We need our own multi-cup vacuum gripper head for the overhead gantries we sell to packing and panel plants, about 20 a year. It picks flat, airtight sheets, panels and cartons by the top face: 40 kg at most, kept level, at up to 2 m/s². Some sheets are thin and mustn't droop. The smallest goods are 420 x 270 mm. For big ones the cups should spread to at least 480 mm along the length, reset by hand. Stacks can be 15 mm out across the head, and the gantry may stop 5 mm low. I want pull-off at least twice what the worst move asks, and metalwork good for 2.5 times the payload.

It hangs on our standard vertical member, 80 mm wide, with two M10 holes in each side, 132 mm apart on one level. Beside it the carriage has four M6 holes facing down, on 78 x 274 mm, 24 mm above that level, the near row 41 mm from the member's centre. The member can be half a degree out of true, and we must be able to take that out. You get vacuum at -61 kPa (pump, non-return valve and 20 l reservoir on the gantry), air at 5 bar and 24 V DC. Goods must stay up if power or air fails, and for two minutes if the pump stops. They mustn't fall the moment a vacuum hose comes off. Stay inside 600 x 420 mm and 600 mm high, and under 18 kg. The halls are dry, with cardboard dust, and run two shifts. Worn cups get changed on the machine with ordinary spanners.

Aim for €3,500 a head in parts and shop time. We have a general machine shop, and the usual subcontractors nearby for casting, moulding, printing, sheet metal, welding, extrusion, turning, milling and surface treatment.

# The design

## What the lift asks

With friction of 0.5 at the lips, 40 kg at 2 m/s² sideways needs 40 x (9.81 + 2/0.5) = 552 N of suction. Twice that is 1,104 N. The metalwork must carry 2.5 x 392 = 980 N.

An 80 mm bellows cup is sold with a 170 N pull-off rating at -60 kPa. A cup lets go at about that pull, so I take 170 N as the load for one station.

| Choice | Taken | Alternative | Why it loses |
|---|---|---|---|
| Cups | Eight of 80 mm: 1,360 N | Six: 1,020 N | 1.85 times the need, short of 2 |
| Uneven stacks | 25 mm sprung plungers | Bellows alone, about 15 mm | 15 + 5 mm is needed |
| Cup rail | Square bar | Round bar | A slackened cup swings out of level at every reset |
| Valve at rest | Vacuum on | Vacuum off | A power cut drops the goods |
| Vacuum circuit | One valve, one zone | A valve for each cup | Eight valves and their wiring against the cost aim |
| Frame | Aluminium | Steel | Main plate and bars go from 3.5 to 10 kg, which breaks 18 kg |

## Spreading the cups

Two 25 mm square bars, 500 mm long and 270 mm apart, carry four cups each. The plungers stand 57 mm inboard of the bar axes, so the rows are 156 mm apart and the lips span 236 mm, inside the 270 mm sheet. Along the bars the outer cups close to 358 mm over the lips and open to 530 mm.

Each clamp is a U-shaped cover and a flat block, drawn together by four M5 screws. The channel is 24.5 mm deep, so even a bar at its lower limit of 24.87 mm is squeezed before the halves meet. At 4 N m a screw gives 4 / (0.2 x 0.005) = 4 kN. With friction of 0.1 on two faces, four hold 3.2 kN along the bar. The square channel takes the twist of 170 N x 57 mm = 9.7 N m. A set screw holds the position while the four are tightened.

A clamp centred at 225 mm overhangs its standoff by 125 mm. That is 21 N m, or 17 MPa through the bar's bolt hole and seat.

## Landing on a leaning stack

The plungers are bought level compensators with M20 x 1.5 sleeves, rated at 1,500 N. At 160 a year, making rods and bushes would cost more than buying them. The spring gives 7 N at rest and 0.73 x 35 = 26 N at full stroke. In the lift a stop on top of the rod rests on the sleeve, so the spring carries no payload. Vacuum passes down the hollow rod, and no sliding seal is needed.

A 24 mm hexagon above each cup takes a spanner while the cup is unscrewed by hand. The cups are polyurethane for wear on board, and have mesh filters against dust.

## Hanging it true

A welded bracket straddles the member. Its cheeks stand 80.6 mm apart, and the 0.6 mm is shimmed. They take the M10 bolts and are meant to carry the whole head. A 6 mm steady plate ties the bracket to the carriage's M6 holes.

The main plate hangs under the bracket on two M12 draw bolts, which pull it up against four M6 levelling screws. Each screw moves 1 mm either way. Over their 176 mm pitch that is 2/176 = 0.65°. A round seat and a slot on two dowels keep the plate square and let it tilt.

At 15 N m beyond its locking nut's drag, a draw bolt pulls 15 / (0.2 x 0.012) = 6.25 kN, so each levelling screw bears 3.1 kN. Hardened rest buttons spread this to 21 MPa on the welded aluminium. Shimming the joint would save the screws, but every correction would mean parting it to change shims.

Four 195 mm standoffs carry the bars. They leave 160 mm between the plate and the tube elbows at full stroke, room for 10 mm tubes to bend at three diameters.

## Keeping the goods up

The bought 3/2 poppet valve joins cups to vacuum at rest and vents them when energised. At 5 bar its 32 mm piston gives 400 N against a return spring of 75 N at full stroke. The pilot coil is rated at 8 N against 4.5 N.

A non-return valve sits in the supply port. If the pump stops, a leak of 1 l/min for two minutes raises the 20 l reservoir by 10 kPa, to -51 kPa. The non-return valve takes 2 kPa to open, so the 45 mm bellows bores alone then still draw 8 x 1,590 mm² x 0.049 = 623 N.

The valve hangs on the main plate's left edge and the manifold beside its right edge, where a hose can enter from above. A 16 mm hose links them, held by a clip at the rear edge. Eight tubes leave the manifold, with about 30 mm to spare at the ends of clamp travel. Seven run straight to plungers; the eighth feeds the second front cup through a port across the front bar. A sense line, the pilot air tube and the coil cable run up to the carriage.

## Making twenty a year

Patterns or dies would serve only 20 frames and 160 clamps a year, so everything made starts as plate or bar.

| Pieces | Material | Process | What it asks of the shape |
|---|---|---|---|
| Bracket base, cheeks, end walls | 6061-T6 | Laser, weld, ream and tap | Flat blanks, ledges for 5 mm fillets |
| Main plate, steady plate, valve plate, manifold strap | 6061-T6, anodised | Laser; all but the strap then drilled; main plate also milled | One thickness each |
| Bars | 6061-T6 drawn square, anodised | Saw, mill | Drawn faces kept for the clamps |
| Standoffs, sleeve collars | 6061-T6, anodised | Turn; flats milled on collars | Round bar |
| Clamp covers, blocks, holders, manifold | 6061-T6, anodised | Mill | Straight channels and drilled holes |
| Compensators, cups, valves, fittings, hoses | As sold | Bought | Standard threads |

## Building and servicing

1. Weld the bracket, finish its holes, and press in dowels and buttons.
2. Hang the main plate; fit standoffs and bars.
3. Fit manifold, valve and steady plate.
4. Build each plunger into its holder and block, then clamp it on the bar.
5. Screw on the cups, hang the head, and connect hoses and tubes.
6. Level the lips with the draw bolts snug, then tighten to 15 N m beyond the nuts' drag.

Cups and clamps come off without disturbing the levelling.

## Check against the brief

| Target | Verdict |
|---|---|
| Pull-off twice the need | 2.42 on the cups' rating, at the -59 kPa that the non-return valve leaves them; to be tested on real goods, as the bellows bores alone give 1.4. Below 1,104 N, cups with a stronger pull must replace these |
| Metalwork for 980 N | To be tested with a proof pull. Hand sums give up to about 90 MPa in the bracket base, averaged over its section and mostly from levelling preload; the metal softened by welding and weld fatigue are not covered, and must be worked out before a head is hung |
| Smallest goods 420 x 270 mm | Met: 358 x 236 mm over the lips |
| Spread of 480 mm | Met: 530 mm |
| Thin sheets don't droop | To be tested: fully spread, the outer cups stand 163 mm at best from the next ones along the bars. The sag there and beyond the lips has to be worked out for the thinnest sheet, whose size and material the buyer must name |
| 15 mm lean plus 5 mm overshoot | Met: 25 mm stroke |
| Half a degree of levelling | Met: 0.65° across the bars, and 1/95 = 0.60° toward a corner screw, the tightest direction |
| Member and carriage holes | Met: 132 mm apart in the cheeks; 78 x 274 mm in the steady plate, its top 24 mm higher and the near row 41 mm from the centre |
| Power or air fails | To be tested: the return spring's 45 N holds the vent shut against 16 N of vacuum, which leaves 29 N for the piston seal's friction. If the pump loses power too, the reservoir's time applies |
| Two minutes without the pump | To be tested; depends on the goods' leakage |
| Hose comes off | Missed in part: the supply hose is covered, but only for seconds on leaky goods. A lost sense tube leaks through a 1 mm throttle in its fitting, at most 9.4 l/min, which raises the reservoir by 0.8 kPa a second. Even with the pump stopped, the bellows bores alone then draw the 552 N for 19 s; a plain 2.5 mm bore would leave 3 s. The hose from valve to manifold, or a cup's tube, still vents every cup if it comes off, which can drop a sheet on somebody. Before release that hose must become screwed pipe, with a union to close it and a new place for the sense port. Each manifold outlet needs a throttle, narrow enough that the other seven cups hold while a lost tube leaks, yet wide enough that the vacuum switch notices an uncovered cup. Its bore has to be worked out from the flow of the gantry's pump, which I don't have; to be tested with a tube pulled off, with a cup uncovered, and for the time to grip and let go. The model still has the hose and lacks the outlet throttles. Valves that shut on a lost tube would also shut on an uncovered cup and hide it from the vacuum switch |
| 600 x 420 x 600 mm | Met: about 530 x 372 x 524 mm, cups fully spread |
| 18 kg | To be weighed: the budget was 13.5 kg, and the pieces add up to about 15.5 kg |
| Cup change, dust, two shifts | To be tested: a cup change takes one 24 mm spanner and a hand on the cup, which has no flats; filter and plunger life are unproven, and the lifts per shift have to be asked for. If a hand can't tighten the cup onto its seal, its fitting needs flats |
| €3,500 | Not costed. One zone, bought plungers and plain stock serve it, but quotes and shop hours have yet to be added up |

Three weak spots stay open until the buyer has answered. With one zone, the goods must cover all eight cups. The inner clamps slide only 21 to 43 mm before they meet a standoff, a fitting or the next cup. The levelling screws have no lock nuts and rely on thread locker and the draw bolts; if that won't do, thin nuts fit on the 5 mm that stands out below the plate.

design.py (build123d, millimetres) builds the pieces and their assembly, and ends with product, the parts list, where each made piece names the folder of its shop programs. Its other words: bodies: what moves as one, the first standing still; joins: how the copies of a body hold; joints: a tree, each at 0 in the pose drawn; holds_by: the pair that keeps a setting, or hand, or load; flexible: thin and springy; stops: copies that meet at the end of a range; springs: their two ends; cables: drawn only; order: each copy with the way it comes from, and how far; show: about six seconds of the product at work; stands: false if it is held, hung or bolted down; mounted: what a wall, door or bench holds; comes_out: pulls right out; along: threaded on before the wire is fixed; hosted: borne by the machine named in part_of; part_of: the larger machine; in_place: wound, tied or threaded where it sits; carries: the load of its use; yearly: how many are made in a year; spec: the ratings, loads, sizes and flows of such a product; drives: what moves each axis; tools: tool points with their payload. Part 1 of 2:

FILE: design.py
"""Eight-cup vacuum gripper head for an overhead gantry. X runs along the bars, the cup lips lie on z = 0."""
import math
from collections import namedtuple

from build123d import *


Thread = namedtuple("Thread", "d pitch drill")
M3, M5, M6, M10 = Thread(3, 0.5, 2.5), Thread(5, 0.8, 4.2), Thread(6, 1, 5), Thread(10, 1.5, 8.5)
M20 = Thread(20, 1.5, 18.5)  # M20 x 1.5
G18, G14, G38 = Thread(9.73, 0.907, 8.8), Thread(13.16, 1.337, 11.8), Thread(16.66, 1.337, 15)  # ISO 228 G1/8, G1/4 and G3/8
R12, R34 = Thread(20.96, 1.814, 19), Thread(26.44, 1.814, 24.5)  # ISO 7 R1/2 and R3/4
CLEAR = {5: 5.5, 6: 6.6, 10: 11, 12: 13.5}  # clearance holes
EDGE = 0.5  # broken edges and lead-ins
MOUTH = 0.3  # countersink round a hole
POINT = 118  # drill point angle

# Suction cup
LIP_D, WAIST_D, FOLD_D = 80, 50, 58
WAIST_Z, FOLD_Z, NECK_Z, RUBBER_H, CUP_H = 10.5, 17, 20, 26, 30.5
CAP_D, NECK_D, INSERT_D, INSERT_Z, FILTER_D = 36, 24, 33, 15, 22
SEAL_BORE, SEAL_WEB, SEAL_D, SEAL_T, SEAL_LIP = 17.3, 19.6, 23.8, 2, 0.3  # bonded seal for G3/8

# Level compensator, bought, and the round nut that fixes it
STROKE = 25
FLATS, ADAPTER_HEX_H, PILOT_D, CUP_STUB_L = 24, 8, 19, 14
SPRING_D, SPRING_WIRE, SPRING_COILS, SPRING_L = FLATS, 1.6, 7, 47  # a spanner passes over it; free length 57, 0.73 N/mm, 7.3 N preload
NUT_H = 6
SLEEVE_L, SLEEVE_UP, SLEEVE_BORE = 40, 9, 12  # SLEEVE_UP: its thread above the holder
ROD_D, ROD_BORE, STUB_L = SLEEVE_BORE - 0.04, 7, 10
STOP_AF, STOP_H = 14, 18  # its corners pass the 18.4 bore of an M20 x 1.5 nut
COLLAR_D, COLLAR_H, FLATS_Z = 27, 17, 7

# Clamp
BAR, BAR_L, BAR_Y = 25, 500, 135  # drawn square bar, EN 754-4, h11: 24.87 to 25
CLAMP, CLAMP_PITCH = 50, 38
COVER_WALL, SQUEEZE, CHANNEL_W = 13, 0.5, BAR + 0.2
COVER_T = COVER_WALL + BAR - SQUEEZE
COVER_BORE = (10, 5.5)  # counterbore for M5: diameter, depth
SET_SCREW_L = 20
BLOCK_T, REBATE = 16, 2
HOLDER_T, HOLDER_L, HOLDER_PITCH, HOLDER_BORE, SLEEVE_HOLE = 12, 65, 20, (11, 6.5), 20.1
ROW_Y = 78
REACH = BAR_Y - ROW_Y  # from the bar's axis to the plunger's
HOLDER_BACK = BAR / 2 - REACH
HOLDER_SCREWS = [(s * HOLDER_PITCH / 2, HOLDER_BACK + BLOCK_T / 2) for s in (-1, 1)]
CLAMP_SCREWS = [(s * CLAMP_PITCH / 2, t * CLAMP_PITCH / 2) for s in (-1, 1) for t in (-1, 1)]
STATIONS = (-177, -45, 60, 177)
BLIND_TAP, BLIND_DRILL = 15, 18.5  # depths of blind M5 and M6 holes

# Frame
POST_D, POST_L, POST_X = 25, 195, 100
SPIGOT_D, SPIGOT_L, SEAT_D, SEAT_DEPTH, POST_TAP, POST_DRILL = 15.9, 3, 16, 3.5, 22, 27
THICK, THIN, VALVE_PLATE_T = 10, 6, 12  # plate thicknesses
PLATE_W, PLATE_L = 2 * POST_X + POST_D, 2 * BAR_Y + POST_D
POSTS = [(s * POST_X, t * BAR_Y) for t in (-1, 1) for s in (-1, 1)]
DRAW_BOLTS = [(0, -90), (0, 90)]
LEVEL_SCREWS, LEVEL_SCREW_L = [(s * 36, t * 88) for t in (-1, 1) for s in (-1, 1)], 16
BUTTON_D, BUTTON_H, BUTTON_STEM_L = 16, 5, 8  # DIN 6321 rest button over each levelling screw, its stem as thick as a dowel
LEVEL_LIFT = 1  # each screw stands this far out of the plate when level, and goes as far either way
LEVEL_GAP = BUTTON_H + LEVEL_LIFT
DOWEL_D, DOWEL_L, DOWEL_IN, DOWELS = 8, 20, 4.5, [(0, -45), (0, 45)]  # DOWEL_IN: its length in the main plate
DOWEL_DRILL, DOWEL_PRESS, DOWEL_SLIP, DOWEL_SLOT, DOWEL_DEPTH = 7.8, DOWEL_D - 0.02, DOWEL_D + 0.1, 10, 6  # the seats let the plate tilt 1.7 degrees
PORT_X, PORT_TILT = -8, 40  # where the line of the second cup crosses the front bar
PORT_TAP, PORT_DRILL = 9, 12  # depths of ports for push-in fittings

# Bracket
MEMBER = 80  # width of the gantry's vertical member
SHOE = MEMBER + 0.6  # between the cheeks as welded; what is left is shimmed when the head is hung
BRACKET_L, BASE_W, BASE_HOLE, RECESS = 258, 104, 66, 6
WALL_H, WALL_TOP, ARCH_W, ARCH_H = 83, 99, 28, 38  # WALL_H: under the steady plate
BEAD, RIPPLE = 5, 3.5  # leg of the fillet welds, pitch of their ripples
WALL_Y = BRACKET_L / 2 - RECESS - THICK / 2
CHEEK_H, CHEEK_KNEE, CHEEK_TOP, SHOULDER_Y = 160, 102, 142, 110
GANTRY_BOLTS, GANTRY_DOWEL = [(-66, 65), (66, 65)], (0, 126)
STEADY_X, STEADY_ARM_X, STEADY_L, STEADY_GAP = 137, 10, 292, 1
STEADY_HOLE, STEADY_HOLES, CHEEK_HOLE, CHEEK_HOLE_Z = 64, [(92, 28), (92, 100)], 50, 50  # lightening holes
STEADY_SCREWS = [(x, s * WALL_Y) for s in (-1, 1) for x in (19, 32)]
STEADY_BOLTS = [(x, s * 137) for s in (-1, 1) for x in (41, 119)]

# Manifold
MANIFOLD_W, MANIFOLD_L, MANIFOLD_H, MANIFOLD_R, MANIFOLD_X = 48, 102, 43, 3, 142
OUTLET_X, OUTLET_Y, OUTLET_PITCH = 13, -40, 25  # room for a deep socket on each fitting; the last pair stays clear of the plug's thread
OUTLETS = [(s * OUTLET_X, OUTLET_Y + k * OUTLET_PITCH) for s in (-1, 1) for k in range(4)]
GALLERY_Z, GALLERY_L, OUTLET_DRILL, PLUG_L, PLUG_TAP = 18, 92, 22, 10, 13
INLET_Y, INLET_TAP, INLET_DRILL, INLET_AIM = 20, 16, 20, 105
MANIFOLD_SCREWS, MANIFOLD_TAP, MANIFOLD_DRILL = [(-16, -27), (16, -27)], 12, 14.5
STRAP_FOOT, STRAP_ARM, STRAP_SCREWS = 24, 48, [(POST_X, -38), (POST_X, 38)]

# Valve
VALVE_Y, VALVE_DROP, VALVE_PAD = -27, 74, 30.5
VALVE_X = -PLATE_W / 2 - VALVE_PLATE_T - VALVE_PAD
VALVE_PLATE_L, VALVE_PLATE_LOW, VALVE_PLATE_HIGH, VALVE_PLATE_PITCH = 100, 90, 14, 76
VALVE_D, VALVE_CORE_D, VALVE_H, VALVE_FLANGE, VALVE_BORE, VALVE_SEAT = 59, 50, 57, 8, 32, 18
BOSS_D, PORT_FACE, PORT_DEPTH = 36, 40, 15
SUPPLY_Z, WORK_Z, VENT_Z = 19, 31, 35
VALVE_SCREWS = [(-14, 28), (14, 28)]
VALVE_PLATE_HOLES = [(s * VALVE_PLATE_PITCH / 2, THICK / 2, CLEAR[5]) for s in (-1, 1)] + [(u, v - VALVE_DROP, CLEAR[6]) for u, v in VALVE_SCREWS]
LID_T, LID_SCREWS = 6, [(s * 17, t * 17) for s in (-1, 1) for t in (-1, 1)]
LOW_SEAT_Z, HIGH_SEAT_Z, DISC_H, STEM_D, STEM_FOOT_Z = 24, 38, 8, 8, 17
POPPET_SPRING_D, POPPET_WIRE, POPPET_POCKET = 14, 1.6, 5  # the spring stands in a pocket of the lid
POPPET_SPRING_L = STEM_FOOT_Z + POPPET_POCKET
POPPET_STROKE = HIGH_SEAT_Z - LOW_SEAT_Z - DISC_H
PILOT_CAP_H, PISTON_TOP, PISTON_H, PILOT_PORT_Z = 20, 71, 7, 66
PILOT_BASE, PILOT_BASE_H, COIL, COIL_H, CORE_D = 30, 18, (34, 32), 38, 13
COIL_Z = VALVE_H + PILOT_CAP_H + PILOT_BASE_H
ARMATURE_Z, ARMATURE_L, ARMATURE_STROKE, ARMATURE_SHOULDER = COIL_Z - PILOT_BASE_H, 36, 1.5, 2.5
CORE_BORE, ARMATURE_CHAMBER, JET_D, STUD_L = 11, 14, 2, 12
CONE_W, CONE_H = 3, 4.5  # the pole faces are cones, which pull across the whole gap
COIL_SKIN, FRAME_T, FRAME_W, FLUX_COLLAR_H = 1, 1.5, 24, 10  # steel frame inside the coil's moulding
POLE_Z = ARMATURE_Z + ARMATURE_L + ARMATURE_STROKE
CORE_TUBE_TOP = POLE_Z + 1.5
ARMATURE_SPRING_D, ARMATURE_WIRE, ARMATURE_SPRING_L = 13.2, 0.9, 13.5
PLUG, PLUG_Z, GLAND_H = (22, 29, 31), COIL_Z + 1, 5

# Pipes, hoses and tubes
ENGAGE = 13  # length of a made-up pipe thread
NIPPLE_BORE, CHECK_L, LONG_NIPPLE, REDUCER_L = 20, 30, 80, 46
CHECK_SEAT_D, CHECK_DISC_D, CHECK_STEM_D, CHECK_LIFT = 15, 18, 3, 4  # non-return valve in the supply port
CHECK_SEAT_Z, CHECK_GUIDE_Z, CHECK_SPRING_L = CHECK_L - ENGAGE, 5, 14
ELBOW_D, ELBOW_BORE, ELBOW_RISE, TEE_RISE, ELBOW_NECK, BARB_L, GAUGE_H = 19, 12, 22, 51, 15, 22, 13
HOSE_BORE, HOSE_ROOT_D, HOSE_D, HOSE_PITCH = 16, 18.6, 21.4, 6
BARB_D = HOSE_BORE + 0.7  # the hose is stretched over it, and the vacuum draws it tighter
CLIP_D, CLIP_W, CLIP_T, CLIP_LINER, CLIP_BEND, CLIP_HOLE = 20, 12, 0.8, 1.5, 1.5, 5.3  # P-clip on the link hose
CLIP_ARM, CLIP_END, CLIP_RUN, CLIP_ARC, CLIP_WIDE = 18.5, 24.5, 8, 299, 14.4  # the legs are long enough for a washer to pass the loop
CLIP_X, CLIP_TILT, SPACER_L = 30, 15, 20  # the clip stands on a spacer at the main plate's rear edge
CLIP_AXIS, CLIP_LEGS = CLIP_D / 2 + CLIP_LINER + CLIP_T, 2 * CLIP_T + 0.2
TIE_W, TIE_T, TIE_HEAD = 3.6, 1.2, (4.6, 6.4, 6.2)
TUBE_D, AIR_D, SENSE_D, CABLE_D = 10, 8, 6, 7
TIE_GRIP, TIE_SPAN, TIE_ALONG = HOSE_D - 0.2, (HOSE_D + AIR_D) / 2, 0.58  # TIE_ALONG: share of the supply hose below it
Fitting = namedtuple("Fitting", "tube thread thread_l across hex_h length insert bore")  # length: to the collar's end
STRAIGHT, BEND = Fitting(TUBE_D, G14, 7, 17, 5.5, 20, 17, 7.5), Fitting(TUBE_D, G18, 6, 16, 4, 27, 17, 6.5)
AIR_FITTING, SENSE_FITTING = Fitting(AIR_D, G18, 6, 14, 5, 21, 18.5, 6), Fitting(SENSE_D, M5, 4, 12, 4, 19, 17, 1)  # the sense fitting's bore is a throttle, in case its tube comes off
PORT_BEND = BEND._replace(length=22, insert=16)
BEND_H, PORT_BEND_H = 13, COVER_WALL + 10  # the long elbow keeps its tube 5 outside the clamp covers
ELBOW_AIM = (50, 100, 50, 165, -60, -60, -40, -120)  # each elbow faces the way its tube comes

# Heights over the lips
ADAPTER_Z = CUP_H + SEAL_T
SPRING_Z = ADAPTER_Z + ADAPTER_HEX_H
HOLDER_Z = SPRING_Z + SPRING_L + NUT_H
COLLAR_Z = HOLDER_Z + HOLDER_T
STOP_Z = COLLAR_Z + SLEEVE_UP
ROD_Z = STOP_Z - SLEEVE_L - STROKE
ROD_L, ADAPTER_H = STOP_Z - ROD_Z, ROD_Z - ADAPTER_Z
BAR_Z = COLLAR_Z + CLAMP / 2  # the bars' axes
PLATE_Z = BAR_Z + BAR / 2 + POST_L
BASE_Z = PLATE_Z + THICK  # top of the main plate
BRACKET_Z = BASE_Z + LEVEL_GAP
CHEEK_Z = BRACKET_Z + THICK
STEADY_Z = CHEEK_Z + WALL_H
MANIFOLD_Z = BASE_Z - MANIFOLD_H
VALVE_Z = PLATE_Z - VALVE_DROP

# Places along the pipes
FRONT_REDUCER_Y = VALVE_Y - PORT_FACE - CHECK_L + 2 * ENGAGE
REAR_REDUCER_Y = VALVE_Y + PORT_FACE + LONG_NIPPLE - 2 * ENGAGE
SUPPLY_START = Vector(VALVE_X, FRONT_REDUCER_Y - REDUCER_L - ELBOW_RISE, VALVE_Z + SUPPLY_Z + ELBOW_NECK)
LINK_START = Vector(VALVE_X + ELBOW_NECK, REAR_REDUCER_Y + REDUCER_L + TEE_RISE, VALVE_Z + WORK_Z)
INLET_WAY = Vector(math.cos(math.radians(INLET_AIM)), math.sin(math.radians(INLET_AIM)), 0)
LINK_END = Vector(MANIFOLD_X, INLET_Y, BASE_Z + ELBOW_RISE) + INLET_WAY * ELBOW_NECK
SUPPLY_WAY = [(-146, -135, 368), (-130, -131, 400), (-113, -128, 428), (-90, -124, 466), (-76, -104, 496), (-70, -72, 520)]
CLIP_WAY = Vector(math.cos(math.radians(CLIP_TILT)), 0, math.sin(math.radians(CLIP_TILT)))
CLIP_SEAT = Vector(CLIP_X, PLATE_L / 2, PLATE_Z + THICK / 2)
CLIP_AT = CLIP_SEAT + Vector(CLIP_WAY.Z * CLIP_ARM, SPACER_L + CLIP_AXIS, -CLIP_WAY.X * CLIP_ARM)
LINK_WAY = [(-66, 173, 310), *[CLIP_AT + CLIP_WAY * (s * CLIP_WIDE / 2) for s in (-1, 1)], (93, 180, 348), (126, 149, 372), (131, 95, 377)]  # 12 clear of the plate and its bolt

X, Y, Z = Vector(1, 0, 0), Vector(0, 1, 0), Vector(0, 0, 1)
UP, DOWN = (Align.CENTER, Align.CENTER, Align.MIN), (Align.CENTER, Align.CENTER, Align.MAX)


def at(origin, z_dir=Z, x_dir=None):
    """The place of a copy or a feature: its origin and the way its z axis points."""
    return Location(Plane(origin, x_dir=x_dir or (Y if abs(Vector(z_dir).X) > 0.9 else X), z_dir=z_dir))


def section(*points):
    """A half section (radius, height) to revolve about z."""
    return Face(Wire.make_polygon([(r, 0, z) for r, z in points]))


def drill_point(d):
    return d / 2 / math.tan(math.radians(POINT / 2))


def hole(*steps, mouth=MOUTH, point=False):
    """Sinks a stepped hole (diameter, depth) down from each current location, countersunk at its mouth."""
    r = steps[0][0] / 2
    outline, top = [(0, 0), (r + mouth, 0)] if mouth else [(0, 0)], mouth
    for d, depth in steps:
        outline += [(d / 2, -top), (d / 2, -depth)]
        top = depth
    outline.append((0, -top - (drill_point(steps[-1][0]) if point else 0)))
    add(Solid.revolve(section(*outline), 360, Axis.Z), mode=Mode.SUBTRACT)


def tapped(thread, depth, drilled):
    hole((thread.d, depth), (thread.drill, drilled), point=True)


def hexagon(across, z=0):
    """A hexagon on a level plane, by its width across flats."""
    r = across / math.sqrt(3)
    return Face(Wire.make_polygon([(r * math.cos(k * math.pi / 3), r * math.sin(k * math.pi / 3), z) for k in range(6)]))


def crowned(across, height):
    """The turned outline that takes the corners off both ends of a hexagon."""
    r, corner = across / 2 - 0.3, across / math.sqrt(3) + 0.2
    drop = (corner - r) * math.tan(math.radians(30))
    return section((0, 0), (r, 0), (corner, drop), (corner, height - drop), (r, height), (0, height))


def rims(part):
    """The outer edges of a block's top and bottom faces."""
    faces = part.faces().filter_by(Plane.XY).sort_by(Axis.Z)
    return faces[0].outer_wire().edges() + faces[-1].outer_wire().edges()


# ---------------------------------------------------------------- welded bracket


def make_bracket_base():
    with BuildPart() as base:
        with BuildSketch():
            RectangleRounded(BASE_W, BRACKET_L, 2)
            with Locations(*DRAW_BOLTS):
                Circle(CLEAR[12] / 2, mode=Mode.SUBTRACT)
            Circle(BASE_HOLE / 2, mode=Mode.SUBTRACT)  # lightening hole
        extrude(amount=THICK)
        with Locations(*[at((x, y, 0), -Z) for x, y in DOWELS + LEVEL_SCREWS]):
            hole((DOWEL_PRESS, THICK))  # for the dowels that clock the main plate and for the rest buttons
    return base.part


def cheek(shoulder):
    """A side of the shoe that takes the gantry's member; the right one has shoulders for the steady plate, and a lightening hole."""
    end = BRACKET_L / 2
    knee = [(end, WALL_H), (SHOULDER_Y, WALL_H), (SHOULDER_Y, CHEEK_KNEE + end - SHOULDER_Y)] if shoulder else [(end, CHEEK_KNEE)]
    half = [(end, 0), *knee, (CHEEK_TOP / 2, CHEEK_H)]
    with BuildPart() as side:
        with BuildSketch():
            Polygon(*half, *[(-u, v) for u, v in reversed(half)], align=None)
            with Locations(*GANTRY_BOLTS):
                Circle(CLEAR[10] / 2, mode=Mode.SUBTRACT)
            with Locations(GANTRY_DOWEL):
                Circle(DOWEL_D / 2, mode=Mode.SUBTRACT)  # dowelled to the gantry when the head is hung
            if shoulder:
                with Locations((0, CHEEK_HOLE_Z)):
                    Circle(CHEEK_HOLE / 2, mode=Mode.SUBTRACT)
        extrude(amount=THIN)
    return side.part


def make_left_cheek():
    return cheek(False)


def make_right_cheek():
    return cheek(True)


def make_end_wall():
    side, step = SHOE / 2, STEADY_ARM_X - STEADY_GAP
    with BuildPart() as wall:
        with BuildSketch():
            Polygon((-side, 0), (side, 0), (side, WALL_H), (step, WALL_H), (step, WALL_TOP), (-side, WALL_TOP), align=None)  # the steady plate lies in the step
            SlotOverall(2 * ARCH_H, ARCH_W, rotation=90, mode=Mode.SUBTRACT)  # opening to the draw bolt's nut
        extrude(amount=THICK / 2, both=True)
        with Locations(*[at((x, WALL_H, 0), Y) for x, y in STEADY_SCREWS if y > 0]):
            tapped(M5, BLIND_TAP, BLIND_DRILL)  # for the steady plate
    return wall.part


def bead(length):
    """A rippled fillet weld along z, in the corner between +x and +y."""
    ripples = round(length / RIPPLE)
    crest = [(BEAD - drop, (k + part) * length / ripples) for k in range(ripples) for part, drop in ((0, 0.4), (0.3, 0))]
    with BuildPart() as weld:
        revolve(section((0, 0), *crest, (BEAD - 0.4, length), (0, length)), Axis.Z, 90)
    return weld.part


def make_rest_button():
    r, s = BUTTON_D / 2, DOWEL_D / 2
    with BuildPart() as button:
        revolve(section((0, -BUTTON_H), (r - EDGE, -BUTTON_H), (r, EDGE - BUTTON_H), (r, 0), (s, 0), (s, BUTTON_STEM_L - 0.8), (s - 0.4, BUTTON_STEM_L), (0, BUTTON_STEM_L)), Axis.Z)
    return button.part


def make_steady_plate():
    notch_x, notch_y = SHOE / 2 + THIN + STEADY_GAP, SHOULDER_Y + STEADY_GAP
    half = [(STEADY_X, STEADY_L / 2), (STEADY_ARM_X, STEADY_L / 2), (STEADY_ARM_X, notch_y), (notch_x, notch_y)]
    with BuildPart() as plate:
        with BuildSketch() as outline:
            Polygon(*half, *[(x, -y) for x, y in reversed(half)], align=None)  # its rear outline mirrors the front
            fillet(outline.vertices().group_by(Axis.X)[-1], 2)
            with Locations(*STEADY_BOLTS):
                Circle(CLEAR[6] / 2, mode=Mode.SUBTRACT)
            with Locations(*STEADY_HOLES):
                Circle(STEADY_HOLE / 2, mode=Mode.SUBTRACT)
        extrude(amount=THIN)
        with Locations(*[(x, y, THIN) for x, y in STEADY_SCREWS]):
            hole((CLEAR[5], THIN))
    return plate.part


# ---------------------------------------------------------------- frame


def make_main_plate():
    with BuildPart() as plate:
        with BuildSketch():
            RectangleRounded(PLATE_W, PLATE_L, 1)
            with Locations(*DRAW_BOLTS):
                Circle(CLEAR[12] / 2, mode=Mode.SUBTRACT)
        extrude(amount=THICK)
        with Locations(*[at((x, y, 0), -Z) for x, y in POSTS]):
            hole((SEAT_D, SEAT_DEPTH), (CLEAR[10], THICK), mouth=EDGE)  # seats of the standoffs
        with Locations(*[at((x, y, 0), -Z) for x, y in LEVEL_SCREWS]):
            hole((M6.d, THICK))
        with Locations(*[(x, y, THICK) for x, y in STRAP_SCREWS]):
            hole((M6.d, THICK))
        with Locations((*DOWELS[0], THICK)):
            hole((DOWEL_SLIP, DOWEL_DEPTH))  # the first dowel locates
        with BuildSketch(Plane.XY.offset(THICK)):
            with Locations(DOWELS[1]):
                SlotOverall(DOWEL_SLOT, DOWEL_SLIP, rotation=90)  # the second only clocks, whatever its pitch after welding
        extrude(amount=-DOWEL_DEPTH, mode=Mode.SUBTRACT)
        chamfer(plate.edges(Select.LAST).group_by(Axis.Z)[-1], MOUTH)
        with Locations(*[at((-PLATE_W / 2, VALVE_Y + s * VALVE_PLATE_PITCH / 2, THICK / 2), -X) for s in (-1, 1)]):
            tapped(M5, BLIND_TAP, BLIND_DRILL)  # for the valve plate
        with Locations(at((CLIP_X, PLATE_L / 2, THICK / 2), Y)):
            tapped(M5, BLIND_TAP, BLIND_DRILL)  # for the hose clip
    return plate.part


def make_standoff():
    r, s = POST_D / 2, SPIGOT_D / 2
    end = [(0, -SPIGOT_L), (s - EDGE, -SPIGOT_L), (s, EDGE - SPIGOT_L), (s, 0), (r - EDGE, 0), (r, EDGE)]  # locating spigot
    with BuildPart() as post:
        revolve(section(*end, *[(q, POST_L - z) for q, z in reversed(end)]), Axis.Z)
        with Locations(at((0, 0, -SPIGOT_L), -Z), at((0, 0, POST_L + SPIGOT_L))):
            tapped(M10, POST_TAP, POST_DRILL)
    return post.part


def bar(port):
    with BuildPart() as rail:
        Box(BAR_L, BAR, BAR)
        with Locations((-POST_X, 0, BAR / 2), (POST_X, 0, BAR / 2)):
            hole((SEAT_D, SEAT_DEPTH), (CLEAR[10], BAR), mouth=EDGE)  # seats of the standoffs
        if port:
            with Locations(at((PORT_X, -BAR / 2, 0), -Y)):
                hole((G18.d, PORT_TAP), (G18.drill, BAR))  # the second cup's line crosses the bar
            with Locations(at((PORT_X, BAR / 2, 0), Y)):
                tapped(G14, PORT_TAP, PORT_DRILL)
    return rail.part


def make_front_bar():
    return bar(True)


def make_rear_bar():
    return bar(False)


def make_valve_plate():
    with BuildPart() as plate:
        with BuildSketch():
            with Locations((0, (VALVE_PLATE_HIGH - VALVE_PLATE_LOW) / 2)):
                RectangleRounded(VALVE_PLATE_L, VALVE_PLATE_LOW + VALVE_PLATE_HIGH, 1)
        extrude(amount=VALVE_PLATE_T)
        for u, v, d in VALVE_PLATE_HOLES:
            with Locations((u, v, VALVE_PLATE_T)):
                hole((d, VALVE_PLATE_T))
    return plate.part


def make_manifold_strap():
    """It lies on top of the main plate and carries the manifold beside its edge"""
    heel, toe, end, y = POST_X - STRAP_FOOT / 2, POST_X + STRAP_FOOT / 2, MANIFOLD_X + MANIFOLD_W / 2, MANIFOLD_L / 2
    with BuildPart() as strap:
        with BuildSketch() as outline:
            Polygon((heel, -y), (end, -y), (end, STRAP_ARM - y), (toe, STRAP_ARM - y), (toe, y), (heel, y), align=None)  # clear of the inlet
            fillet(outline.vertices(), 3)
            with Locations(*STRAP_SCREWS, *[(MANIFOLD_X + x, y) for x, y in MANIFOLD_SCREWS]):
                Circle(CLEAR[6] / 2, mode=Mode.SUBTRACT)
        extrude(amount=THIN)
    return strap.part


def make_manifold():
    with BuildPart() as block:
        Box(MANIFOLD_W, MANIFOLD_L, MANIFOLD_H, align=UP)
        fillet(block.edges().filter_by(Axis.Z), MANIFOLD_R)
        chamfer(rims(block), EDGE)
        with Locations(*[at((x, y, 0), -Z) for x, y in OUTLETS]):
            tapped(G14, PORT_TAP, OUTLET_DRILL)
        with Locations(at((0, MANIFOLD_L / 2, GALLERY_Z), Y)):
            tapped(R12, PLUG_TAP, GALLERY_L)  # the gallery that joins all outlets, Rp1/2 for its plug
        with Locations((0, INLET_Y, MANIFOLD_H)):
            tapped(R12, INLET_TAP, INLET_DRILL)  # Rp1/2 inlet
        with Locations(*[(x, y, MANIFOLD_H) for x, y in MANIFOLD_SCREWS]):
            tapped(M6, MANIFOLD_TAP, MANIFOLD_DRILL)
    return block.part


# ---------------------------------------------------------------- clamp


def make_clamp_cover():
    with BuildPart() as cover:
        Box(CLAMP, CLAMP, COVER_T, align=UP)
        with Locations((0, 0, COVER_WALL)):
            Box(CLAMP, CHANNEL_W, BAR, align=UP, mode=Mode.SUBTRACT)  # shallower than the bar, so that the screws squeeze it
        chamfer(cover.edges().group_by(Axis.Z)[0] + cover.edges().group_by(Axis.Z)[-1], MOUTH)
        with Locations(*[at((x, y, 0), -Z) for x, y in CLAMP_SCREWS]):
            hole(COVER_BORE, (CLEAR[5], COVER_T), mouth=0)
        with Locations(at((0, 0, 0), -Z)):
            hole((M6.d, COVER_WALL))  # set screw
    return cover.part


def make_clamp_block():
    with BuildPart() as block:
        with Locations((0, REBATE / 2, 0)):
            Box(CLAMP, CLAMP + REBATE, BLOCK_T, align=UP)
        chamfer(rims(block), EDGE)
        with Locations(*[at((x, y, 0), -Z) for x, y in CLAMP_SCREWS]):
            hole((M5.d, BLOCK_T))
        with Locations(*[at((x, CLAMP / 2 + REBATE, BLOCK_T / 2), Y) for x, y in HOLDER_SCREWS]):
            tapped(M6, BLIND_TAP, BLIND_DRILL)  # for the holder
    return block.part


def make_holder():
    with BuildPart() as holder:
        with Locations((0, HOLDER_BACK + HOLDER_L / 2, 0)):
            Box(CLAMP, HOLDER_L, HOLDER_T, align=UP)
        with Locations((0, HOLDER_BACK + BLOCK_T / 2, HOLDER_T)):
            Box(CLAMP, BLOCK_T, REBATE, align=DOWN, mode=Mode.SUBTRACT)  # rebate that squares it to the block
        chamfer(rims(holder), EDGE)
        with Locations(at((0, 0, 0), -Z), at((0, 0, HOLDER_T))):
            hole((SLEEVE_HOLE, HOLDER_T / 2), mouth=EDGE)
        with Locations(*[at((x, y, 0), -Z) for x, y in HOLDER_SCREWS]):
            hole(HOLDER_BORE, (CLEAR[6], HOLDER_T), mouth=0)
    return holder.part


def make_sleeve_collar():
    """The round nut that draws a compensator up against its holder."""
    with BuildPart() as collar:
        Cylinder(COLLAR_D / 2, COLLAR_H, align=UP)
        chamfer(collar.edges().filter_by(GeomType.CIRCLE), EDGE)
        with Locations(at((0, 0, 0), -Z), at((0, 0, COLLAR_H))):
            hole((M20.d, COLLAR_H / 2))
        with Locations(*[(s * (FLATS / 2 + 2), 0, FLATS_Z) for s in (-1, 1)]):
            Box(4, COLLAR_D, COLLAR_H, align=UP, mode=Mode.SUBTRACT)  # spanner flats
    return collar.part


# ---------------------------------------------------------------- level compensator (bought)


def make_guide_sleeve():
    with BuildPart() as sleeve:
        Cylinder(M20.d / 2, SLEEVE_L, align=DOWN)
        chamfer(sleeve.edges().filter_by(GeomType.CIRCLE), 1)
        Hole(SLEEVE_BORE / 2)  # its flangeless dry bushes lie inside the thread's core and are not drawn
    return sleeve.part


def make_rod():
    with BuildPart() as rod:
        Cylinder(ROD_D / 2, ROD_L, align=UP)
        with Locations((0, 0, -STUB_L)):
            Cylinder(G18.d / 2, ROD_L + 2 * STUB_L, align=UP)  # its maker seals and locks both ends
        Hole(ROD_BORE / 2)  # the vacuum passes down the rod
    return rod.part


def make_top_stop():
    with BuildPart() as stop:
        extrude(hexagon(STOP_AF), STOP_H)
        revolve(crowned(STOP_AF, STOP_H), Axis.Z, mode=Mode.INTERSECT)
        with Locations((0, 0, STOP_H)):
            hole((G18.d, STOP_H))  # G1/8 for the elbow
    return stop.part


def make_cup_adapter():
    p, t = PILOT_D / 2, G38.d / 2
    with BuildPart() as adapter:
        extrude(hexagon(FLATS), ADAPTER_HEX_H)  # holds the plunger while a cup is changed
        revolve(crowned(FLATS, ADAPTER_HEX_H), Axis.Z, mode=Mode.INTERSECT)
        revolve(section((0, -CUP_STUB_L), (t - 1, -CUP_STUB_L), (t, 1 - CUP_STUB_L), (t, 0), (0, 0)), Axis.Z)  # G3/8 for the cup
        revolve(section((0, 0), (p, 0), (p, ADAPTER_H - EDGE), (p - EDGE, ADAPTER_H), (0, ADAPTER_H)), Axis.Z)  # the pilot centres the spring and ends the stroke
        with Locations((0, 0, ADAPTER_H)):
            hole((G18.d, STUB_L), (G18.drill, ADAPTER_H + CUP_STUB_L), mouth=0)
    return adapter.part


def tube(outer, inner, length):
    with BuildPart() as ring:
        Cylinder(outer / 2, length, align=UP)
        Hole(inner / 2)
    return ring.part


def make_spring():
    """As fitted, with a closed and ground coil at each end."""
    r, closed, turns = (SPRING_D - SPRING_WIRE) / 2, SPRING_WIRE + 0.1, SPRING_COILS + 2
    pitch = (SPRING_L - 2 * closed) / SPRING_COILS
    path = Edge.make_spline([Vector(r * math.cos(2 * math.pi * t), r * math.sin(2 * math.pi * t), closed * t + (pitch - closed) * min(max(t - 1, 0), SPRING_COILS))
                             for t in [k / 12 for k in range(12 * turns + 1)]])
    with BuildPart() as spring:
        sweep(Face(Wire.make_circle(SPRING_WIRE / 2, Plane(path @ 0, z_dir=path % 0))), path, binormal=Edge.make_line((0, 0, -SPRING_L), (0, 0, 2 * SPRING_L)))
        Box(2 * SPRING_D, 2 * SPRING_D, SPRING_L, align=UP, mode=Mode.INTERSECT)
    return spring.part


# ---------------------------------------------------------------- suction cup (bought)


def make_cup():
    lip, waist, fold = LIP_D / 2, WAIST_D / 2, FOLD_D / 2
    with BuildPart() as cup:
        with BuildSketch(Plane.XZ):
            with BuildLine():
                Polyline((lip - 1.5, 0), (lip, 0), (lip, 0.6))
                ThreePointArc((lip, 0.6), (lip - 7, 6.4), (waist + 1, WAIST_Z - 0.6))  # the lip
                ThreePointArc((waist + 1, WAIST_Z - 0.6), (waist + 0.4, WAIST_Z + 0.4), (waist + 0.9, WAIST_Z + 1.5))
                Line((waist + 0.9, WAIST_Z + 1.5), (fold - 0.7, FOLD_Z - 2.5))
                ThreePointArc((fold - 0.7, FOLD_Z - 2.5), (fold, FOLD_Z), (fold - 1.5, FOLD_Z + 3))  # the fold
                Polyline((fold - 1.5, FOLD_Z + 3), (CAP_D / 2 + 3, RUBBER_H - 1), (CAP_D / 2, RUBBER_H), (NECK_D / 2, RUBBER_H), (NECK_D / 2, NECK_Z),
                         (fold - 6, NECK_Z), (fold - 2.5, FOLD_Z), (waist - 2, WAIST_Z + 2))
                ThreePointArc((waist - 2, WAIST_Z + 2), (waist - 2.5, WAIST_Z), (waist - 1, WAIST_Z - 1.8))
                ThreePointArc((waist - 1, WAIST_Z - 1.8), (lip - 8.2, 5.2), (lip - 1.5, 0))
            make_face()
        revolve(axis=Axis.Z)
    return cup.part


def make_cup_fitting():
    cap, neck, flange = CAP_D / 2, NECK_D / 2, INSERT_D / 2
    with BuildPart() as fitting:
        revolve(section((0, INSERT_Z), (flange - 1, INSERT_Z), (flange, INSERT_Z + 1), (flange, NECK_Z), (neck, NECK_Z), (neck, RUBBER_H), (cap, RUBBER_H), (cap, CUP_H), (0, CUP_H)), Axis.Z)
        fillet(fitting.edges().filter_by(GeomType.CIRCLE).sort_by(Axis.Z)[-1], 3)
        with Locations(at((0, 0, INSERT_Z), -Z)):
            hole((FILTER_D, 1.5), (G38.d, CUP_H - INSERT_Z), mouth=0)
    return fitting.part


def make_seal_lip():
    r, w = SEAL_BORE / 2, SEAL_WEB / 2
    with BuildPart() as lip:
        revolve(section((r, 0.3 * SEAL_T), (r + 0.3, -SEAL_LIP), (r + 0.6, -SEAL_LIP), (w, 0), (w, SEAL_T), (r + 0.6, SEAL_T + SEAL_LIP), (r + 0.3, SEAL_T + SEAL_LIP), (r, 0.7 * SEAL_T)), Axis.Z)
    return lip.part


def make_cup_filter():
    with BuildPart() as screen:
        with BuildSketch(Plane.XY.offset(INSERT_Z + 0.5)):
            Circle(FILTER_D / 2)
            with GridLocations(4.2, 4.2, 3, 3):
                Rectangle(3.4, 3.4, mode=Mode.SUBTRACT)  # the mesh as nine openings
        extrude(amount=1)
    return screen.part


# ---------------------------------------------------------------- 3/2 poppet valve with solenoid pilot (bought)

VALVE_PORTS = ((-Y, SUPPLY_Z), (Y, WORK_Z), (-X, VENT_Z))
GAUGE_WAY, GAUGE_Z = Vector(-0.5, -math.sqrt(3) / 2, 0), 43  # plugged tapping in the body
OVERRIDE_WAY = Vector(-0.6, -0.8, 0)  # plugged tapping in the pilot cap
VALVE_TOP = VALVE_H + PILOT_CAP_H


def make_valve_body():
    with BuildPart() as body:
        Cylinder(VALVE_CORE_D / 2, VALVE_H, align=UP)
        with Locations((0, 0, 0), (0, 0, VALVE_H - VALVE_FLANGE)):
            Cylinder(VALVE_D / 2, VALVE_FLANGE, align=UP)
        fillet(body.edges().filter_by(GeomType.CIRCLE).filter_by(lambda e: 1 < e.center().Z < VALVE_H - 1), 2)
        for way, z in VALVE_PORTS:
            with Locations(at(Z * z, way)):
                add(Solid.revolve(section((0, 0), (BOSS_D / 2 + 0.5, 0), (BOSS_D / 2, PORT_FACE - 1), (BOSS_D / 2 - 1, PORT_FACE), (0, PORT_FACE)), 360, Axis.Z))
        with Locations(*[(x, y, VALVE_FLANGE - 1) for x, y in LID_SCREWS]):
            Cone(5, 3, 10, align=UP)  # bosses of the lid's screws
        with Locations((-VALVE_CORE_D / 2, 0, VALVE_FLANGE - 1)):
            Box(8, 4, VENT_Z - VALVE_FLANGE, align=UP)  # web under the vent port
        with Locations((VALVE_PAD / 2, 0, VALVE_H / 2)):
            Box(VALVE_PAD, 42, 34)  # mounting pad
        with Locations(at(Z * GAUGE_Z, GAUGE_WAY, Z)):
            Cylinder(5.5, VALVE_D / 2 - 1, align=UP)
        # work chamber, vent seat, vent chamber and stem guide
        with Locations(at((0, 0, 0), -Z)):
            hole((VALVE_BORE, HIGH_SEAT_Z), (VALVE_SEAT, HIGH_SEAT_Z + 3), (VALVE_BORE, VALVE_H - 7), (STEM_D + 0.1, VALVE_H), mouth=0)
        for (way, z), (low, high) in zip(VALVE_PORTS, ((9, 20), (26, 37), (41, 47))):
            with Locations(at(Z * z + way * PORT_FACE, way)):
                hole((R34.d, PORT_DEPTH), mouth=1)
            with Locations(at(Z * (low + high) / 2, way, Z)):
                Box(high - low, 18, PORT_FACE - PORT_DEPTH + 1, align=UP, mode=Mode.SUBTRACT)  # cored duct to its chamber
        with Locations(*[at((x, y, 0), -Z) for x, y in LID_SCREWS]):
            hole((M5.d, 7), mouth=0)
        with Locations(*[at((VALVE_PAD, y, z), X) for y, z in VALVE_SCREWS]):
            hole((M6.d, 10), mouth=0)
        with Locations(at(Z * GAUGE_Z + GAUGE_WAY * (VALVE_D / 2 - 1), GAUGE_WAY, Z)):
            hole((M5.d, 5), mouth=0)
    return body.part


def make_valve_lid():
    r, cage = VALVE_D / 2, VALVE_BORE / 2
    with BuildPart() as lid:
        # the cage on the lid carries the supply seat
        revolve(section((0, -LID_T - 2), (8, -LID_T - 2), (11, -LID_T), (r - 1, -LID_T), (r, 1 - LID_T), (r, 0), (cage, 0), (cage, LOW_SEAT_Z),
                        (VALVE_SEAT / 2, LOW_SEAT_Z), (VALVE_SEAT / 2, LOW_SEAT_Z - 3), (cage - 3, LOW_SEAT_Z - 3), (cage - 3, 0), (0, 0)), Axis.Z)
        hole((POPPET_SPRING_D + 0.6, POPPET_POCKET))
        with Locations((0, -cage, 14.5)):
            Box(18, cage, 11, mode=Mode.SUBTRACT)
        with Locations(*LID_SCREWS):
            hole((CLEAR[5], LID_T + 1), mouth=0)
    return lid.part


def make_poppet_stem():
    """Stem and pilot piston"""
    s, p, disc, low, groove = STEM_D / 2, VALVE_BORE / 2 - 0.1, HIGH_SEAT_Z - DISC_H, PISTON_TOP - PISTON_H, PISTON_TOP - PISTON_H / 2
    foot = POPPET_SPRING_D / 2
    with BuildPart() as stem:
        revolve(section((0, STEM_FOOT_Z), (foot, STEM_FOOT_Z), (foot, STEM_FOOT_Z + 2), (s - 1, STEM_FOOT_Z + 2), (s - 1, disc - 1), (s + 3, disc - 1), (s + 3, disc), (s - 1, disc),
                        (s - 1, HIGH_SEAT_Z), (s + 3, HIGH_SEAT_Z), (s + 3, HIGH_SEAT_Z + 1), (s, HIGH_SEAT_Z + 1), (s, low),
                        (p, low), (p, groove - 1.7), (p - 2, groove - 1.7), (p - 2, groove + 1.7), (p, groove + 1.7), (p, PISTON_TOP - 0.5), (0, PISTON_TOP - 0.5)), Axis.Z)
    return stem.part


def make_poppet_disc():
    with BuildPart() as disc:
        with Locations((0, 0, HIGH_SEAT_Z)):
            Cylinder(VALVE_SEAT / 2 + 3, DISC_H, align=DOWN)
        chamfer(disc.edges().filter_by(GeomType.CIRCLE), 1)
        with Locations((0, 0, HIGH_SEAT_Z)):
            Hole(STEM_D / 2 - 1)
    return disc.part


def make_piston_seal():
    with BuildPart() as seal:
        with Locations((0, 0, PISTON_TOP - PISTON_H / 2)):
            Torus(VALVE_BORE / 2 - 1.05, 1.25)
    return seal.part


def make_poppet_spring():
    return tube(POPPET_SPRING_D, POPPET_SPRING_D - 2 * POPPET_WIRE, POPPET_SPRING_L)  # free length 31, 5 N/mm: 45 N shut the vent against the vacuum and the piston's seal


def make_pilot_cap():
    r = VALVE_D / 2
    with BuildPart() as cap:
        with Locations((0, 0, VALVE_H)):
            Cylinder(r, PILOT_CAP_H, align=UP)
        fillet(cap.edges().sort_by(Axis.Z)[-1], 3)
        with Locations(at(Z * PILOT_PORT_Z, -Y)):
            Cylinder(8.5, r + 1, align=UP)
        with Locations((0, 0, VALVE_TOP)):
            Box(PILOT_BASE, PILOT_BASE, PILOT_BASE_H, align=UP)
        with Locations((0, 0, COIL_Z)):
            Cylinder(CORE_D / 2, CORE_TUBE_TOP - COIL_Z, align=UP)  # non-magnetic core tube
        # cylinder, armature chamber, supply jet and pilot drillings
        with Locations(at(Z * VALVE_H, -Z)):
            hole((VALVE_BORE, PISTON_TOP - VALVE_H), mouth=0)
        with Locations(at(Z * ARMATURE_Z, -Z)):
            hole((ARMATURE_CHAMBER, ARMATURE_SHOULDER + ARMATURE_SPRING_L), (CORE_BORE, CORE_TUBE_TOP - ARMATURE_Z), mouth=0)
        with Locations(at(Z * PILOT_PORT_Z - Y * (r + 1), -Y)):
            hole((G18.d, 7), (3, 12), mouth=0)
        with Locations((0, -20, PILOT_PORT_Z)):
            Cylinder(1, VALVE_TOP - 2 - PILOT_PORT_Z, align=UP, mode=Mode.SUBTRACT)
        with Locations(at(Z * (VALVE_TOP - 3) + Y, -Y)):
            Cylinder(1.2, 22.5, align=UP, mode=Mode.SUBTRACT)
        with Locations((0, 0, VALVE_TOP - 3)):
            Cylinder(JET_D / 2, ARMATURE_Z - VALVE_TOP + 3, align=UP, mode=Mode.SUBTRACT)
        with Locations((4.4, 0, PISTON_TOP)):
            Cylinder(1, ARMATURE_Z - PISTON_TOP, align=UP, mode=Mode.SUBTRACT)
        with Locations(at(Z * PILOT_PORT_Z + OVERRIDE_WAY * r, OVERRIDE_WAY, Z)):
            Cylinder(4.5, 2, align=UP, mode=Mode.SUBTRACT)
            hole((M5.d, 5), mouth=0)
    return cap.part


def make_fixed_core():
    """The iron pole that closes the core tube; the exhaust jet runs through it and the stud of the coil's nut"""
    r, plug, stud, jet, top = CORE_D / 2, CORE_BORE / 2, M10.d / 2, JET_D / 2, COIL_Z + COIL_H
    rim = POLE_Z - CONE_H * (1 - MOUTH / CONE_W)
    with BuildPart() as core:
        revolve(section((jet, POLE_Z), (plug - CONE_W, POLE_Z), (plug - MOUTH, rim), (plug, rim), (plug, CORE_TUBE_TOP),
                        (r, CORE_TUBE_TOP), (r, top), (stud, top), (stud, top + STUD_L), (jet, top + STUD_L)), Axis.Z)
    return core.part


def make_armature():
    """It shuts the supply jet below or the exhaust jet above, and its spring stands on the flange"""
    r, flange, seat = CORE_BORE / 2 - 0.1, ARMATURE_CHAMBER / 2 - 0.3, JET_D / 2 + 1.5
    with BuildPart() as armature:
        revolve(section(*[(q, ARMATURE_Z + z) for q, z in ((0, 0), (seat, 0), (seat, 1), (flange, 1), (flange, ARMATURE_SHOULDER), (r, ARMATURE_SHOULDER),
                                                           (r, ARMATURE_L - CONE_H), (r - CONE_W, ARMATURE_L), (0, ARMATURE_L))]), Axis.Z)
        with Locations((r, 0, ARMATURE_Z), (-r, 0, ARMATURE_Z)):
            Box(4, 2.4, ARMATURE_L, align=UP, mode=Mode.SUBTRACT)  # flutes for the exhaust air
    return armature.part


def make_armature_spring():
    return tube(ARMATURE_SPRING_D, ARMATURE_SPRING_D - 2 * ARMATURE_WIRE, ARMATURE_SPRING_L)  # free length 21, 0.5 N/mm: 3.8 N shut the supply jet against the pilot air's 1.6 N; the coil lifts 4.5 N


def make_coil_frame():
    """It closes the magnetic circuit round the winding, from the fixed core to a collar about the armature"""
    w, h = COIL[0] - 2 * COIL_SKIN, COIL_H - 2 * COIL_SKIN
    with BuildPart() as frame:
        with Locations((0, 0, COIL_Z + COIL_H / 2)):
            Box(w, FRAME_W, h)
            Box(w - 2 * FRAME_T, FRAME_W, h - 2 * FRAME_T, mode=Mode.SUBTRACT)
        with Locations((0, 0, COIL_Z + COIL_SKIN)):
            Cylinder(CORE_D / 2 + 1, FLUX_COLLAR_H, align=UP)
            Cylinder(CORE_D / 2, h, align=UP, mode=Mode.SUBTRACT)
    return frame.part


def make_coil():
    """3300 turns, 120 ohm; winding and moulding are drawn as one"""
    frame = make_coil_frame()
    with BuildPart() as coil:
        with BuildSketch(Plane.XY.offset(COIL_Z)):
            RectangleRounded(*COIL, 5)
            Circle(CORE_D / 2, mode=Mode.SUBTRACT)
        extrude(amount=COIL_H)
        add(frame, mode=Mode.SUBTRACT)
        with Locations(at((0, -COIL[1] / 2, PLUG_Z + 10), -Y)):
            hole((M3.d, 7), mouth=0)
    return coil.part


def make_coil_nut():
    with BuildPart() as nut:
        with Locations((0, 0, COIL_Z + COIL_H)):
            Cylinder(10, 4, align=UP)
        extrude(hexagon(14, COIL_Z + COIL_H), 18)
        with Locations(at(Z * (COIL_Z + COIL_H), -Z)):
            hole((M10.d, 13), (3, 18))  # the pilot exhausts through it
    return nut.part


def make_coil_plug():
    """EN 175301-803 form B, with its cable gland on top."""
    w, depth, h = PLUG
    with BuildPart() as plug:
        with Locations((0, -(COIL[1] + depth) / 2, PLUG_Z)):
            Box(w, depth, h, align=UP)
        fillet(plug.edges().filter_by(Axis.Y), 2)
        with Locations((0, -COIL[1] / 2 - depth + 10, PLUG_Z + h)):
            Cylinder(8, GLAND_H, align=UP)
            with Locations((0, 0, GLAND_H)):
                hole((CABLE_D + 0.2, GLAND_H + 8))
        with Locations(at((0, -COIL[1] / 2 - depth, PLUG_Z + 10), -Y)):
            hole((6.4, 3), (3.4, depth), mouth=0)
    return plug.part


def make_brass_plug():
    with BuildPart() as plug:
        extrude(hexagon(7), 3)
        Cylinder(M5.d / 2, 4, align=DOWN)
    return plug.part


# ---------------------------------------------------------------- pipe and tube fittings, hoses (bought)


def nipple(length):
    r = R34.d / 2
    with BuildPart() as pipe:
        revolve(section((0, -ENGAGE), (r - 1, -ENGAGE), (r, 1 - ENGAGE), (r, length - ENGAGE - 1), (r - 1, length - ENGAGE), (0, length - ENGAGE)), Axis.Z)
        Hole(NIPPLE_BORE / 2)
    return pipe.part


def make_check_body():
    """A non-return valve in the form of a close nipple: air passes only toward the pump. Its inside is"""
    with BuildPart() as body:
        add(nipple(CHECK_L))
        with Locations((0, 0, CHECK_SEAT_Z - 3)):
            add(tube(NIPPLE_BORE + 2, CHECK_SEAT_D, 3))  # seat
        with Locations((0, 0, CHECK_GUIDE_Z)):
            Box(NIPPLE_BORE + 2, 2, 4, align=UP)  # bridge that guides the stem
            Cylinder(3.5, 4, align=UP)
        Hole(CHECK_STEM_D / 2 + 0.05)
    return body.part


def make_check_disc():
    r, s, foot, stop = CHECK_DISC_D / 2, CHECK_STEM_D / 2, CHECK_GUIDE_Z - CHECK_SPRING_L, CHECK_GUIDE_Z - CHECK_LIFT
    with BuildPart() as disc:
        revolve(section((0, foot - 1.5), (3.5, foot - 1.5), (3.5, foot), (2.3, foot), (2.3, stop), (s, stop), (s, CHECK_SEAT_Z),
                        (r, CHECK_SEAT_Z), (r, CHECK_SEAT_Z + 1.5), (r - 3, CHECK_SEAT_Z + 3), (0, CHECK_SEAT_Z + 3)), Axis.Z)
    return disc.part


def make_check_spring():
    return tube(6.5, 5.8, CHECK_SPRING_L)  # free length 19, 0.07 N/mm: the disc opens at 2 kPa


def make_gallery_plug():
    with BuildPart() as plug:
        revolve(shank(R12.d, PLUG_L), Axis.Z)
        extrude(hexagon(10), -5, mode=Mode.SUBTRACT)
    return plug.part


def make_reducer():
    with BuildPart() as socket:
        revolve(section((0, 0), (18.5, 0), (18.5, 7), (17, 8), (17, 28), (15, 36), (16, 38), (16, REDUCER_L), (0, REDUCER_L)), Axis.Z)
        fillet(socket.edges().filter_by(GeomType.CIRCLE).filter_by(lambda e: e.center().Z < 1 or e.center().Z > REDUCER_L - 1), 1.5)
        with Locations(at((0, 0, 0), -Z)):
            hole((R34.d, 26), (R12.d, REDUCER_L), mouth=1)
    return socket.part


def hose_elbow(rise, gauge):
    """Pipe thread down, barbed tail along x; the tee has an M5 tapping on its -y side for the sense line."""
    r, b = ELBOW_D / 2, BARB_D / 2
    teeth = [p for k in range(3) for p in ((b + 0.2, ELBOW_NECK + 4 + 6 * k), (b - 0.2, ELBOW_NECK + 10 + 6 * k))]
    with BuildPart() as elbow:
        Cylinder(R12.d / 2, ENGAGE, align=DOWN)
        chamfer(elbow.edges().sort_by(Axis.Z)[0], 1)
        extrude(hexagon(24), 6)
        Cylinder(r, rise, align=UP)
        with Locations((0, 0, rise)):
            Sphere(r + 0.4, rotation=(0, 0, 180))
        with Locations(at(Z * rise, X)):
            add(Solid.revolve(section((0, 0), (r - 0.5, 0), (r - 0.5, ELBOW_NECK), (b, ELBOW_NECK), (b, ELBOW_NECK + 4), *teeth, (0, ELBOW_NECK + BARB_L)), 360, Axis.Z))
        if gauge:
            with Locations(at(Z * rise, -Y)):
                Cylinder(7, GAUGE_H, align=UP)
            with Locations(at(Z * rise - Y * GAUGE_H, -Y)):
                hole((M5.d, GAUGE_H), mouth=0)
        with Locations(at(-Z * ENGAGE, -Z)):
            hole((ELBOW_BORE + 0.5, ENGAGE + rise + 4), mouth=0, point=True)
        with Locations(at(Z * rise, X)):
            Cylinder(ELBOW_BORE / 2, ELBOW_NECK + BARB_L, align=UP, mode=Mode.SUBTRACT)
    return elbow.part

def hose_path(start, out, way, end=None, into=None):
    """A hose's centre line, straight where it sits on a barb."""
    first, way = start + out * BARB_L, [Vector(p) for p in way]
    if not end:
        return Wire([Edge.make_line(start, first), Edge.make_spline([first, *way], [out, way[-1] - way[-2]])])
    last = end - into * BARB_L
    return Wire([Edge.make_line(start, first), Edge.make_spline([first, *way, last], [out, into]), Edge.make_line(last, end)])


SUPPLY_PATH = hose_path(SUPPLY_START, Z, SUPPLY_WAY)
LINK_PATH = hose_path(LINK_START, X, LINK_WAY, LINK_END, -INLET_WAY)  # its run over the plate's corner


def hose(path):
    """A spiral-reinforced hose; the spiral is drawn as rings"""
    ribs = round(path.length / HOSE_PITCH)
    rib = ((0, 0), (0.16, 0.6), (0.38, 1), (0.62, 1), (0.84, 0.6))  # along one pitch, share of the rib's height
    steps = [((k + part) / ribs, HOSE_ROOT_D + high * (HOSE_D - HOSE_ROOT_D)) for k in range(ribs) for part, high in rib] + [(1, HOSE_ROOT_D)]
    planes, side = [], Y
    for t, d in steps:
        ahead = path.tangent_at(t)
        side = (side - ahead * side.dot(ahead)).normalized()
        planes.append(Plane(path.position_at(t), x_dir=side, z_dir=ahead))
    with BuildPart() as pipe:
        loft([Face(Wire.make_circle(d / 2, plane)) for plane, (t, d) in zip(planes, steps)], ruled=True, clean=False)
        loft([Face(Wire.make_circle(HOSE_BORE / 2, plane)) for plane in planes[::len(rib)]], ruled=True, clean=False, mode=Mode.SUBTRACT)
    return pipe.part


def make_supply_hose():
    return hose(SUPPLY_PATH)


def make_link_hose():
    return hose(LINK_PATH)


def make_clip_band():
    """The hose runs along y, and the screw stands at +x."""
    r, b, upper = CLIP_AXIS - CLIP_T / 2, CLIP_BEND + CLIP_T / 2, CLIP_LEGS - CLIP_T / 2
    fall = math.degrees(math.asin((CLIP_AXIS - upper - b) / (r + b)))
    knee = (r + b) * math.cos(math.radians(fall))
    with BuildPart() as band:
        with BuildLine(Plane.XZ) as path:
            Line((CLIP_END, CLIP_T / 2), (0, CLIP_T / 2))
            CenterArc((0, CLIP_AXIS), r, -90, -270 - fall)
            CenterArc((knee, upper + b), b, 180 - fall, 90 + fall)
            Line((knee, upper), (CLIP_END, upper))
        with BuildSketch(Plane((CLIP_END, 0, CLIP_T / 2), x_dir=Y, z_dir=-X)):
            Rectangle(CLIP_W, CLIP_T)
        sweep(path=path.line)
        with Locations((CLIP_ARM, 0)):
            Cylinder(CLIP_HOLE / 2, 10, mode=Mode.SUBTRACT)
        fillet(band.edges().filter_by(Axis.Z).group_by(Axis.X)[-1], 0.4 * CLIP_W)
    return band.part


def make_clip_liner():
    with BuildPart() as liner:
        with BuildSketch(Plane.YZ) as channel:  # it grips the band's edges
            with Locations((0, CLIP_LINER / 2)):
                Rectangle(CLIP_WIDE, CLIP_LINER + 2 * CLIP_T)
            with Locations((0, CLIP_T / 2)):
                Rectangle(CLIP_W + 0.1, CLIP_T + 0.1, mode=Mode.SUBTRACT)
            with Locations((0, -0.5)):
                Rectangle(CLIP_W - 4, 1.2, mode=Mode.SUBTRACT)
        extrude(amount=CLIP_RUN)
        revolve(channel.sketch, axis=Axis((0, 0, CLIP_AXIS), Y), revolution_arc=CLIP_ARC)
        split(bisect_by=Plane.XY)
    return liner.part


def make_cable_tie():
    """Closed round the supply hose, on its origin, and the pilot air tube at +x."""
    with BuildPart() as tie:
        with BuildSketch():
            for more, mode in ((TIE_T, Mode.ADD), (0, Mode.SUBTRACT)):
                large, small = TIE_GRIP / 2 + more, AIR_D / 2 + more
                turn = math.acos((large - small) / TIE_SPAN)
                Circle(large, mode=mode)
                with Locations((TIE_SPAN, 0)):
                    Circle(small, mode=mode)
                Polygon(*[(x + r * math.cos(turn), s * r * math.sin(turn)) for x, r, s in ((0, large, -1), (TIE_SPAN, small, -1), (TIE_SPAN, small, 1), (0, large, 1))], align=None, mode=mode)
        extrude(amount=TIE_W / 2, both=True)
        with Locations(Rot(Z=-120) * Pos(X=(TIE_GRIP + TIE_T + TIE_HEAD[0]) / 2)):
            Box(*TIE_HEAD)
    return tie.part


def push_in_mouth(body_d, tube_d, length):
    """The half section of a push-in socket with its release collar."""
    r, t = body_d / 2, tube_d / 2
    return section((0, 0), (r, 0), (r, length - 3.6), (r - 0.6, length - 3), (t + 0.9, length - 3), (t + 0.9, length - 1.5), (t + 2, length - 1.5), (t + 2, length), (0, length))


def push_in_fitting(size):
    with BuildPart() as fitting:
        revolve(push_in_mouth(size.across - 0.2, size.tube, size.length), Axis.Z)
        extrude(hexagon(size.across), size.hex_h)
        Cylinder(size.thread.d / 2, size.thread_l, align=DOWN)
        chamfer(fitting.edges().sort_by(Axis.Z)[0], EDGE)
        with Locations((0, 0, size.length)):
            hole((size.tube + 0.2, size.insert), (size.bore, size.length + size.thread_l), mouth=0)
    return fitting.part


def push_in_elbow(size, rise):
    r, neck = size.across / 2, 9
    with BuildPart() as elbow:
        Cylinder(r - 1, rise + r - 1, align=UP)
        fillet(elbow.edges().sort_by(Axis.Z)[-1], 3)
        extrude(hexagon(size.across), size.hex_h)
        Cylinder(size.thread.d / 2, size.thread_l, align=DOWN)
        chamfer(elbow.edges().sort_by(Axis.Z)[0], EDGE)
        with Locations(at(Z * rise, X)):
            Cylinder(r - 2, neck, align=UP)
        with Locations(at(Z * rise + X * neck, X)):
            add(Solid.revolve(push_in_mouth(size.across, size.tube, size.length - neck), 360, Axis.Z))
        with Locations(at(-Z * size.thread_l, -Z)):
            hole((size.bore + 0.2, size.thread_l + rise + 3.5), mouth=0)
        with Locations(at(Z * rise + X * size.length, X)):
            hole((size.tube + 0.2, size.insert), (size.bore, size.length), mouth=0)
    return elbow.part


# ---------------------------------------------------------------- standard fasteners

CAP_HEADS = {5: (8.5, 4), 6: (10, 5), 10: (16, 8), 12: (18, 10)}  # ISO 4762: head, key
PAN_HEADS = {3: (5.6, 2.4), 5: (9.5, 3.7)}  # ISO 7045: head, height


def shank(d, length):
    tip = min(0.6, 0.12 * d)
    return section((0, 0), (d / 2, 0), (d / 2, tip - length), (d / 2 - tip, -length), (0, -length))


def cap_screw(d, length):
    head, key = CAP_HEADS[d]
    with BuildPart() as screw:
        Cylinder(head / 2, d, align=UP)
        chamfer(screw.edges().sort_by(Axis.Z)[-1], d / 12)
        revolve(shank(d, length), Axis.Z)
        extrude(hexagon(key, d), -0.55 * d, mode=Mode.SUBTRACT)
    return screw.part


def pan_screw(d, length):
    head, height = PAN_HEADS[d]
    with BuildPart() as screw:
        Cylinder(head / 2, height, align=UP)
        fillet(screw.edges().sort_by(Axis.Z)[-1], 0.55 * height)
        revolve(shank(d, length), Axis.Z)
        with Locations((0, 0, height)):
            Box(d, d / 5, height / 2, align=DOWN, mode=Mode.SUBTRACT)
            Box(d / 5, d, height / 2, align=DOWN, mode=Mode.SUBTRACT)
    return screw.part


def hex_bolt(d, length, across, height):
    with BuildPart() as bolt:
        extrude(hexagon(across), height)
        revolve(crowned(across, height), Axis.Z, mode=Mode.INTERSECT)
        revolve(shank(d, length), Axis.Z)
    return bolt.part


def set_screw(d, length):
    with BuildPart() as screw:
        revolve(shank(d, length), Axis.Z)
        extrude(hexagon(d / 2), -3.5, mode=Mode.SUBTRACT)
    return screw.part


def hex_nut(d, across, height):
    with BuildPart() as nut:
        extrude(hexagon(across), height)
        revolve(crowned(across, height), Axis.Z, mode=Mode.INTERSECT)
        Hole(d / 2)
    return nut.part
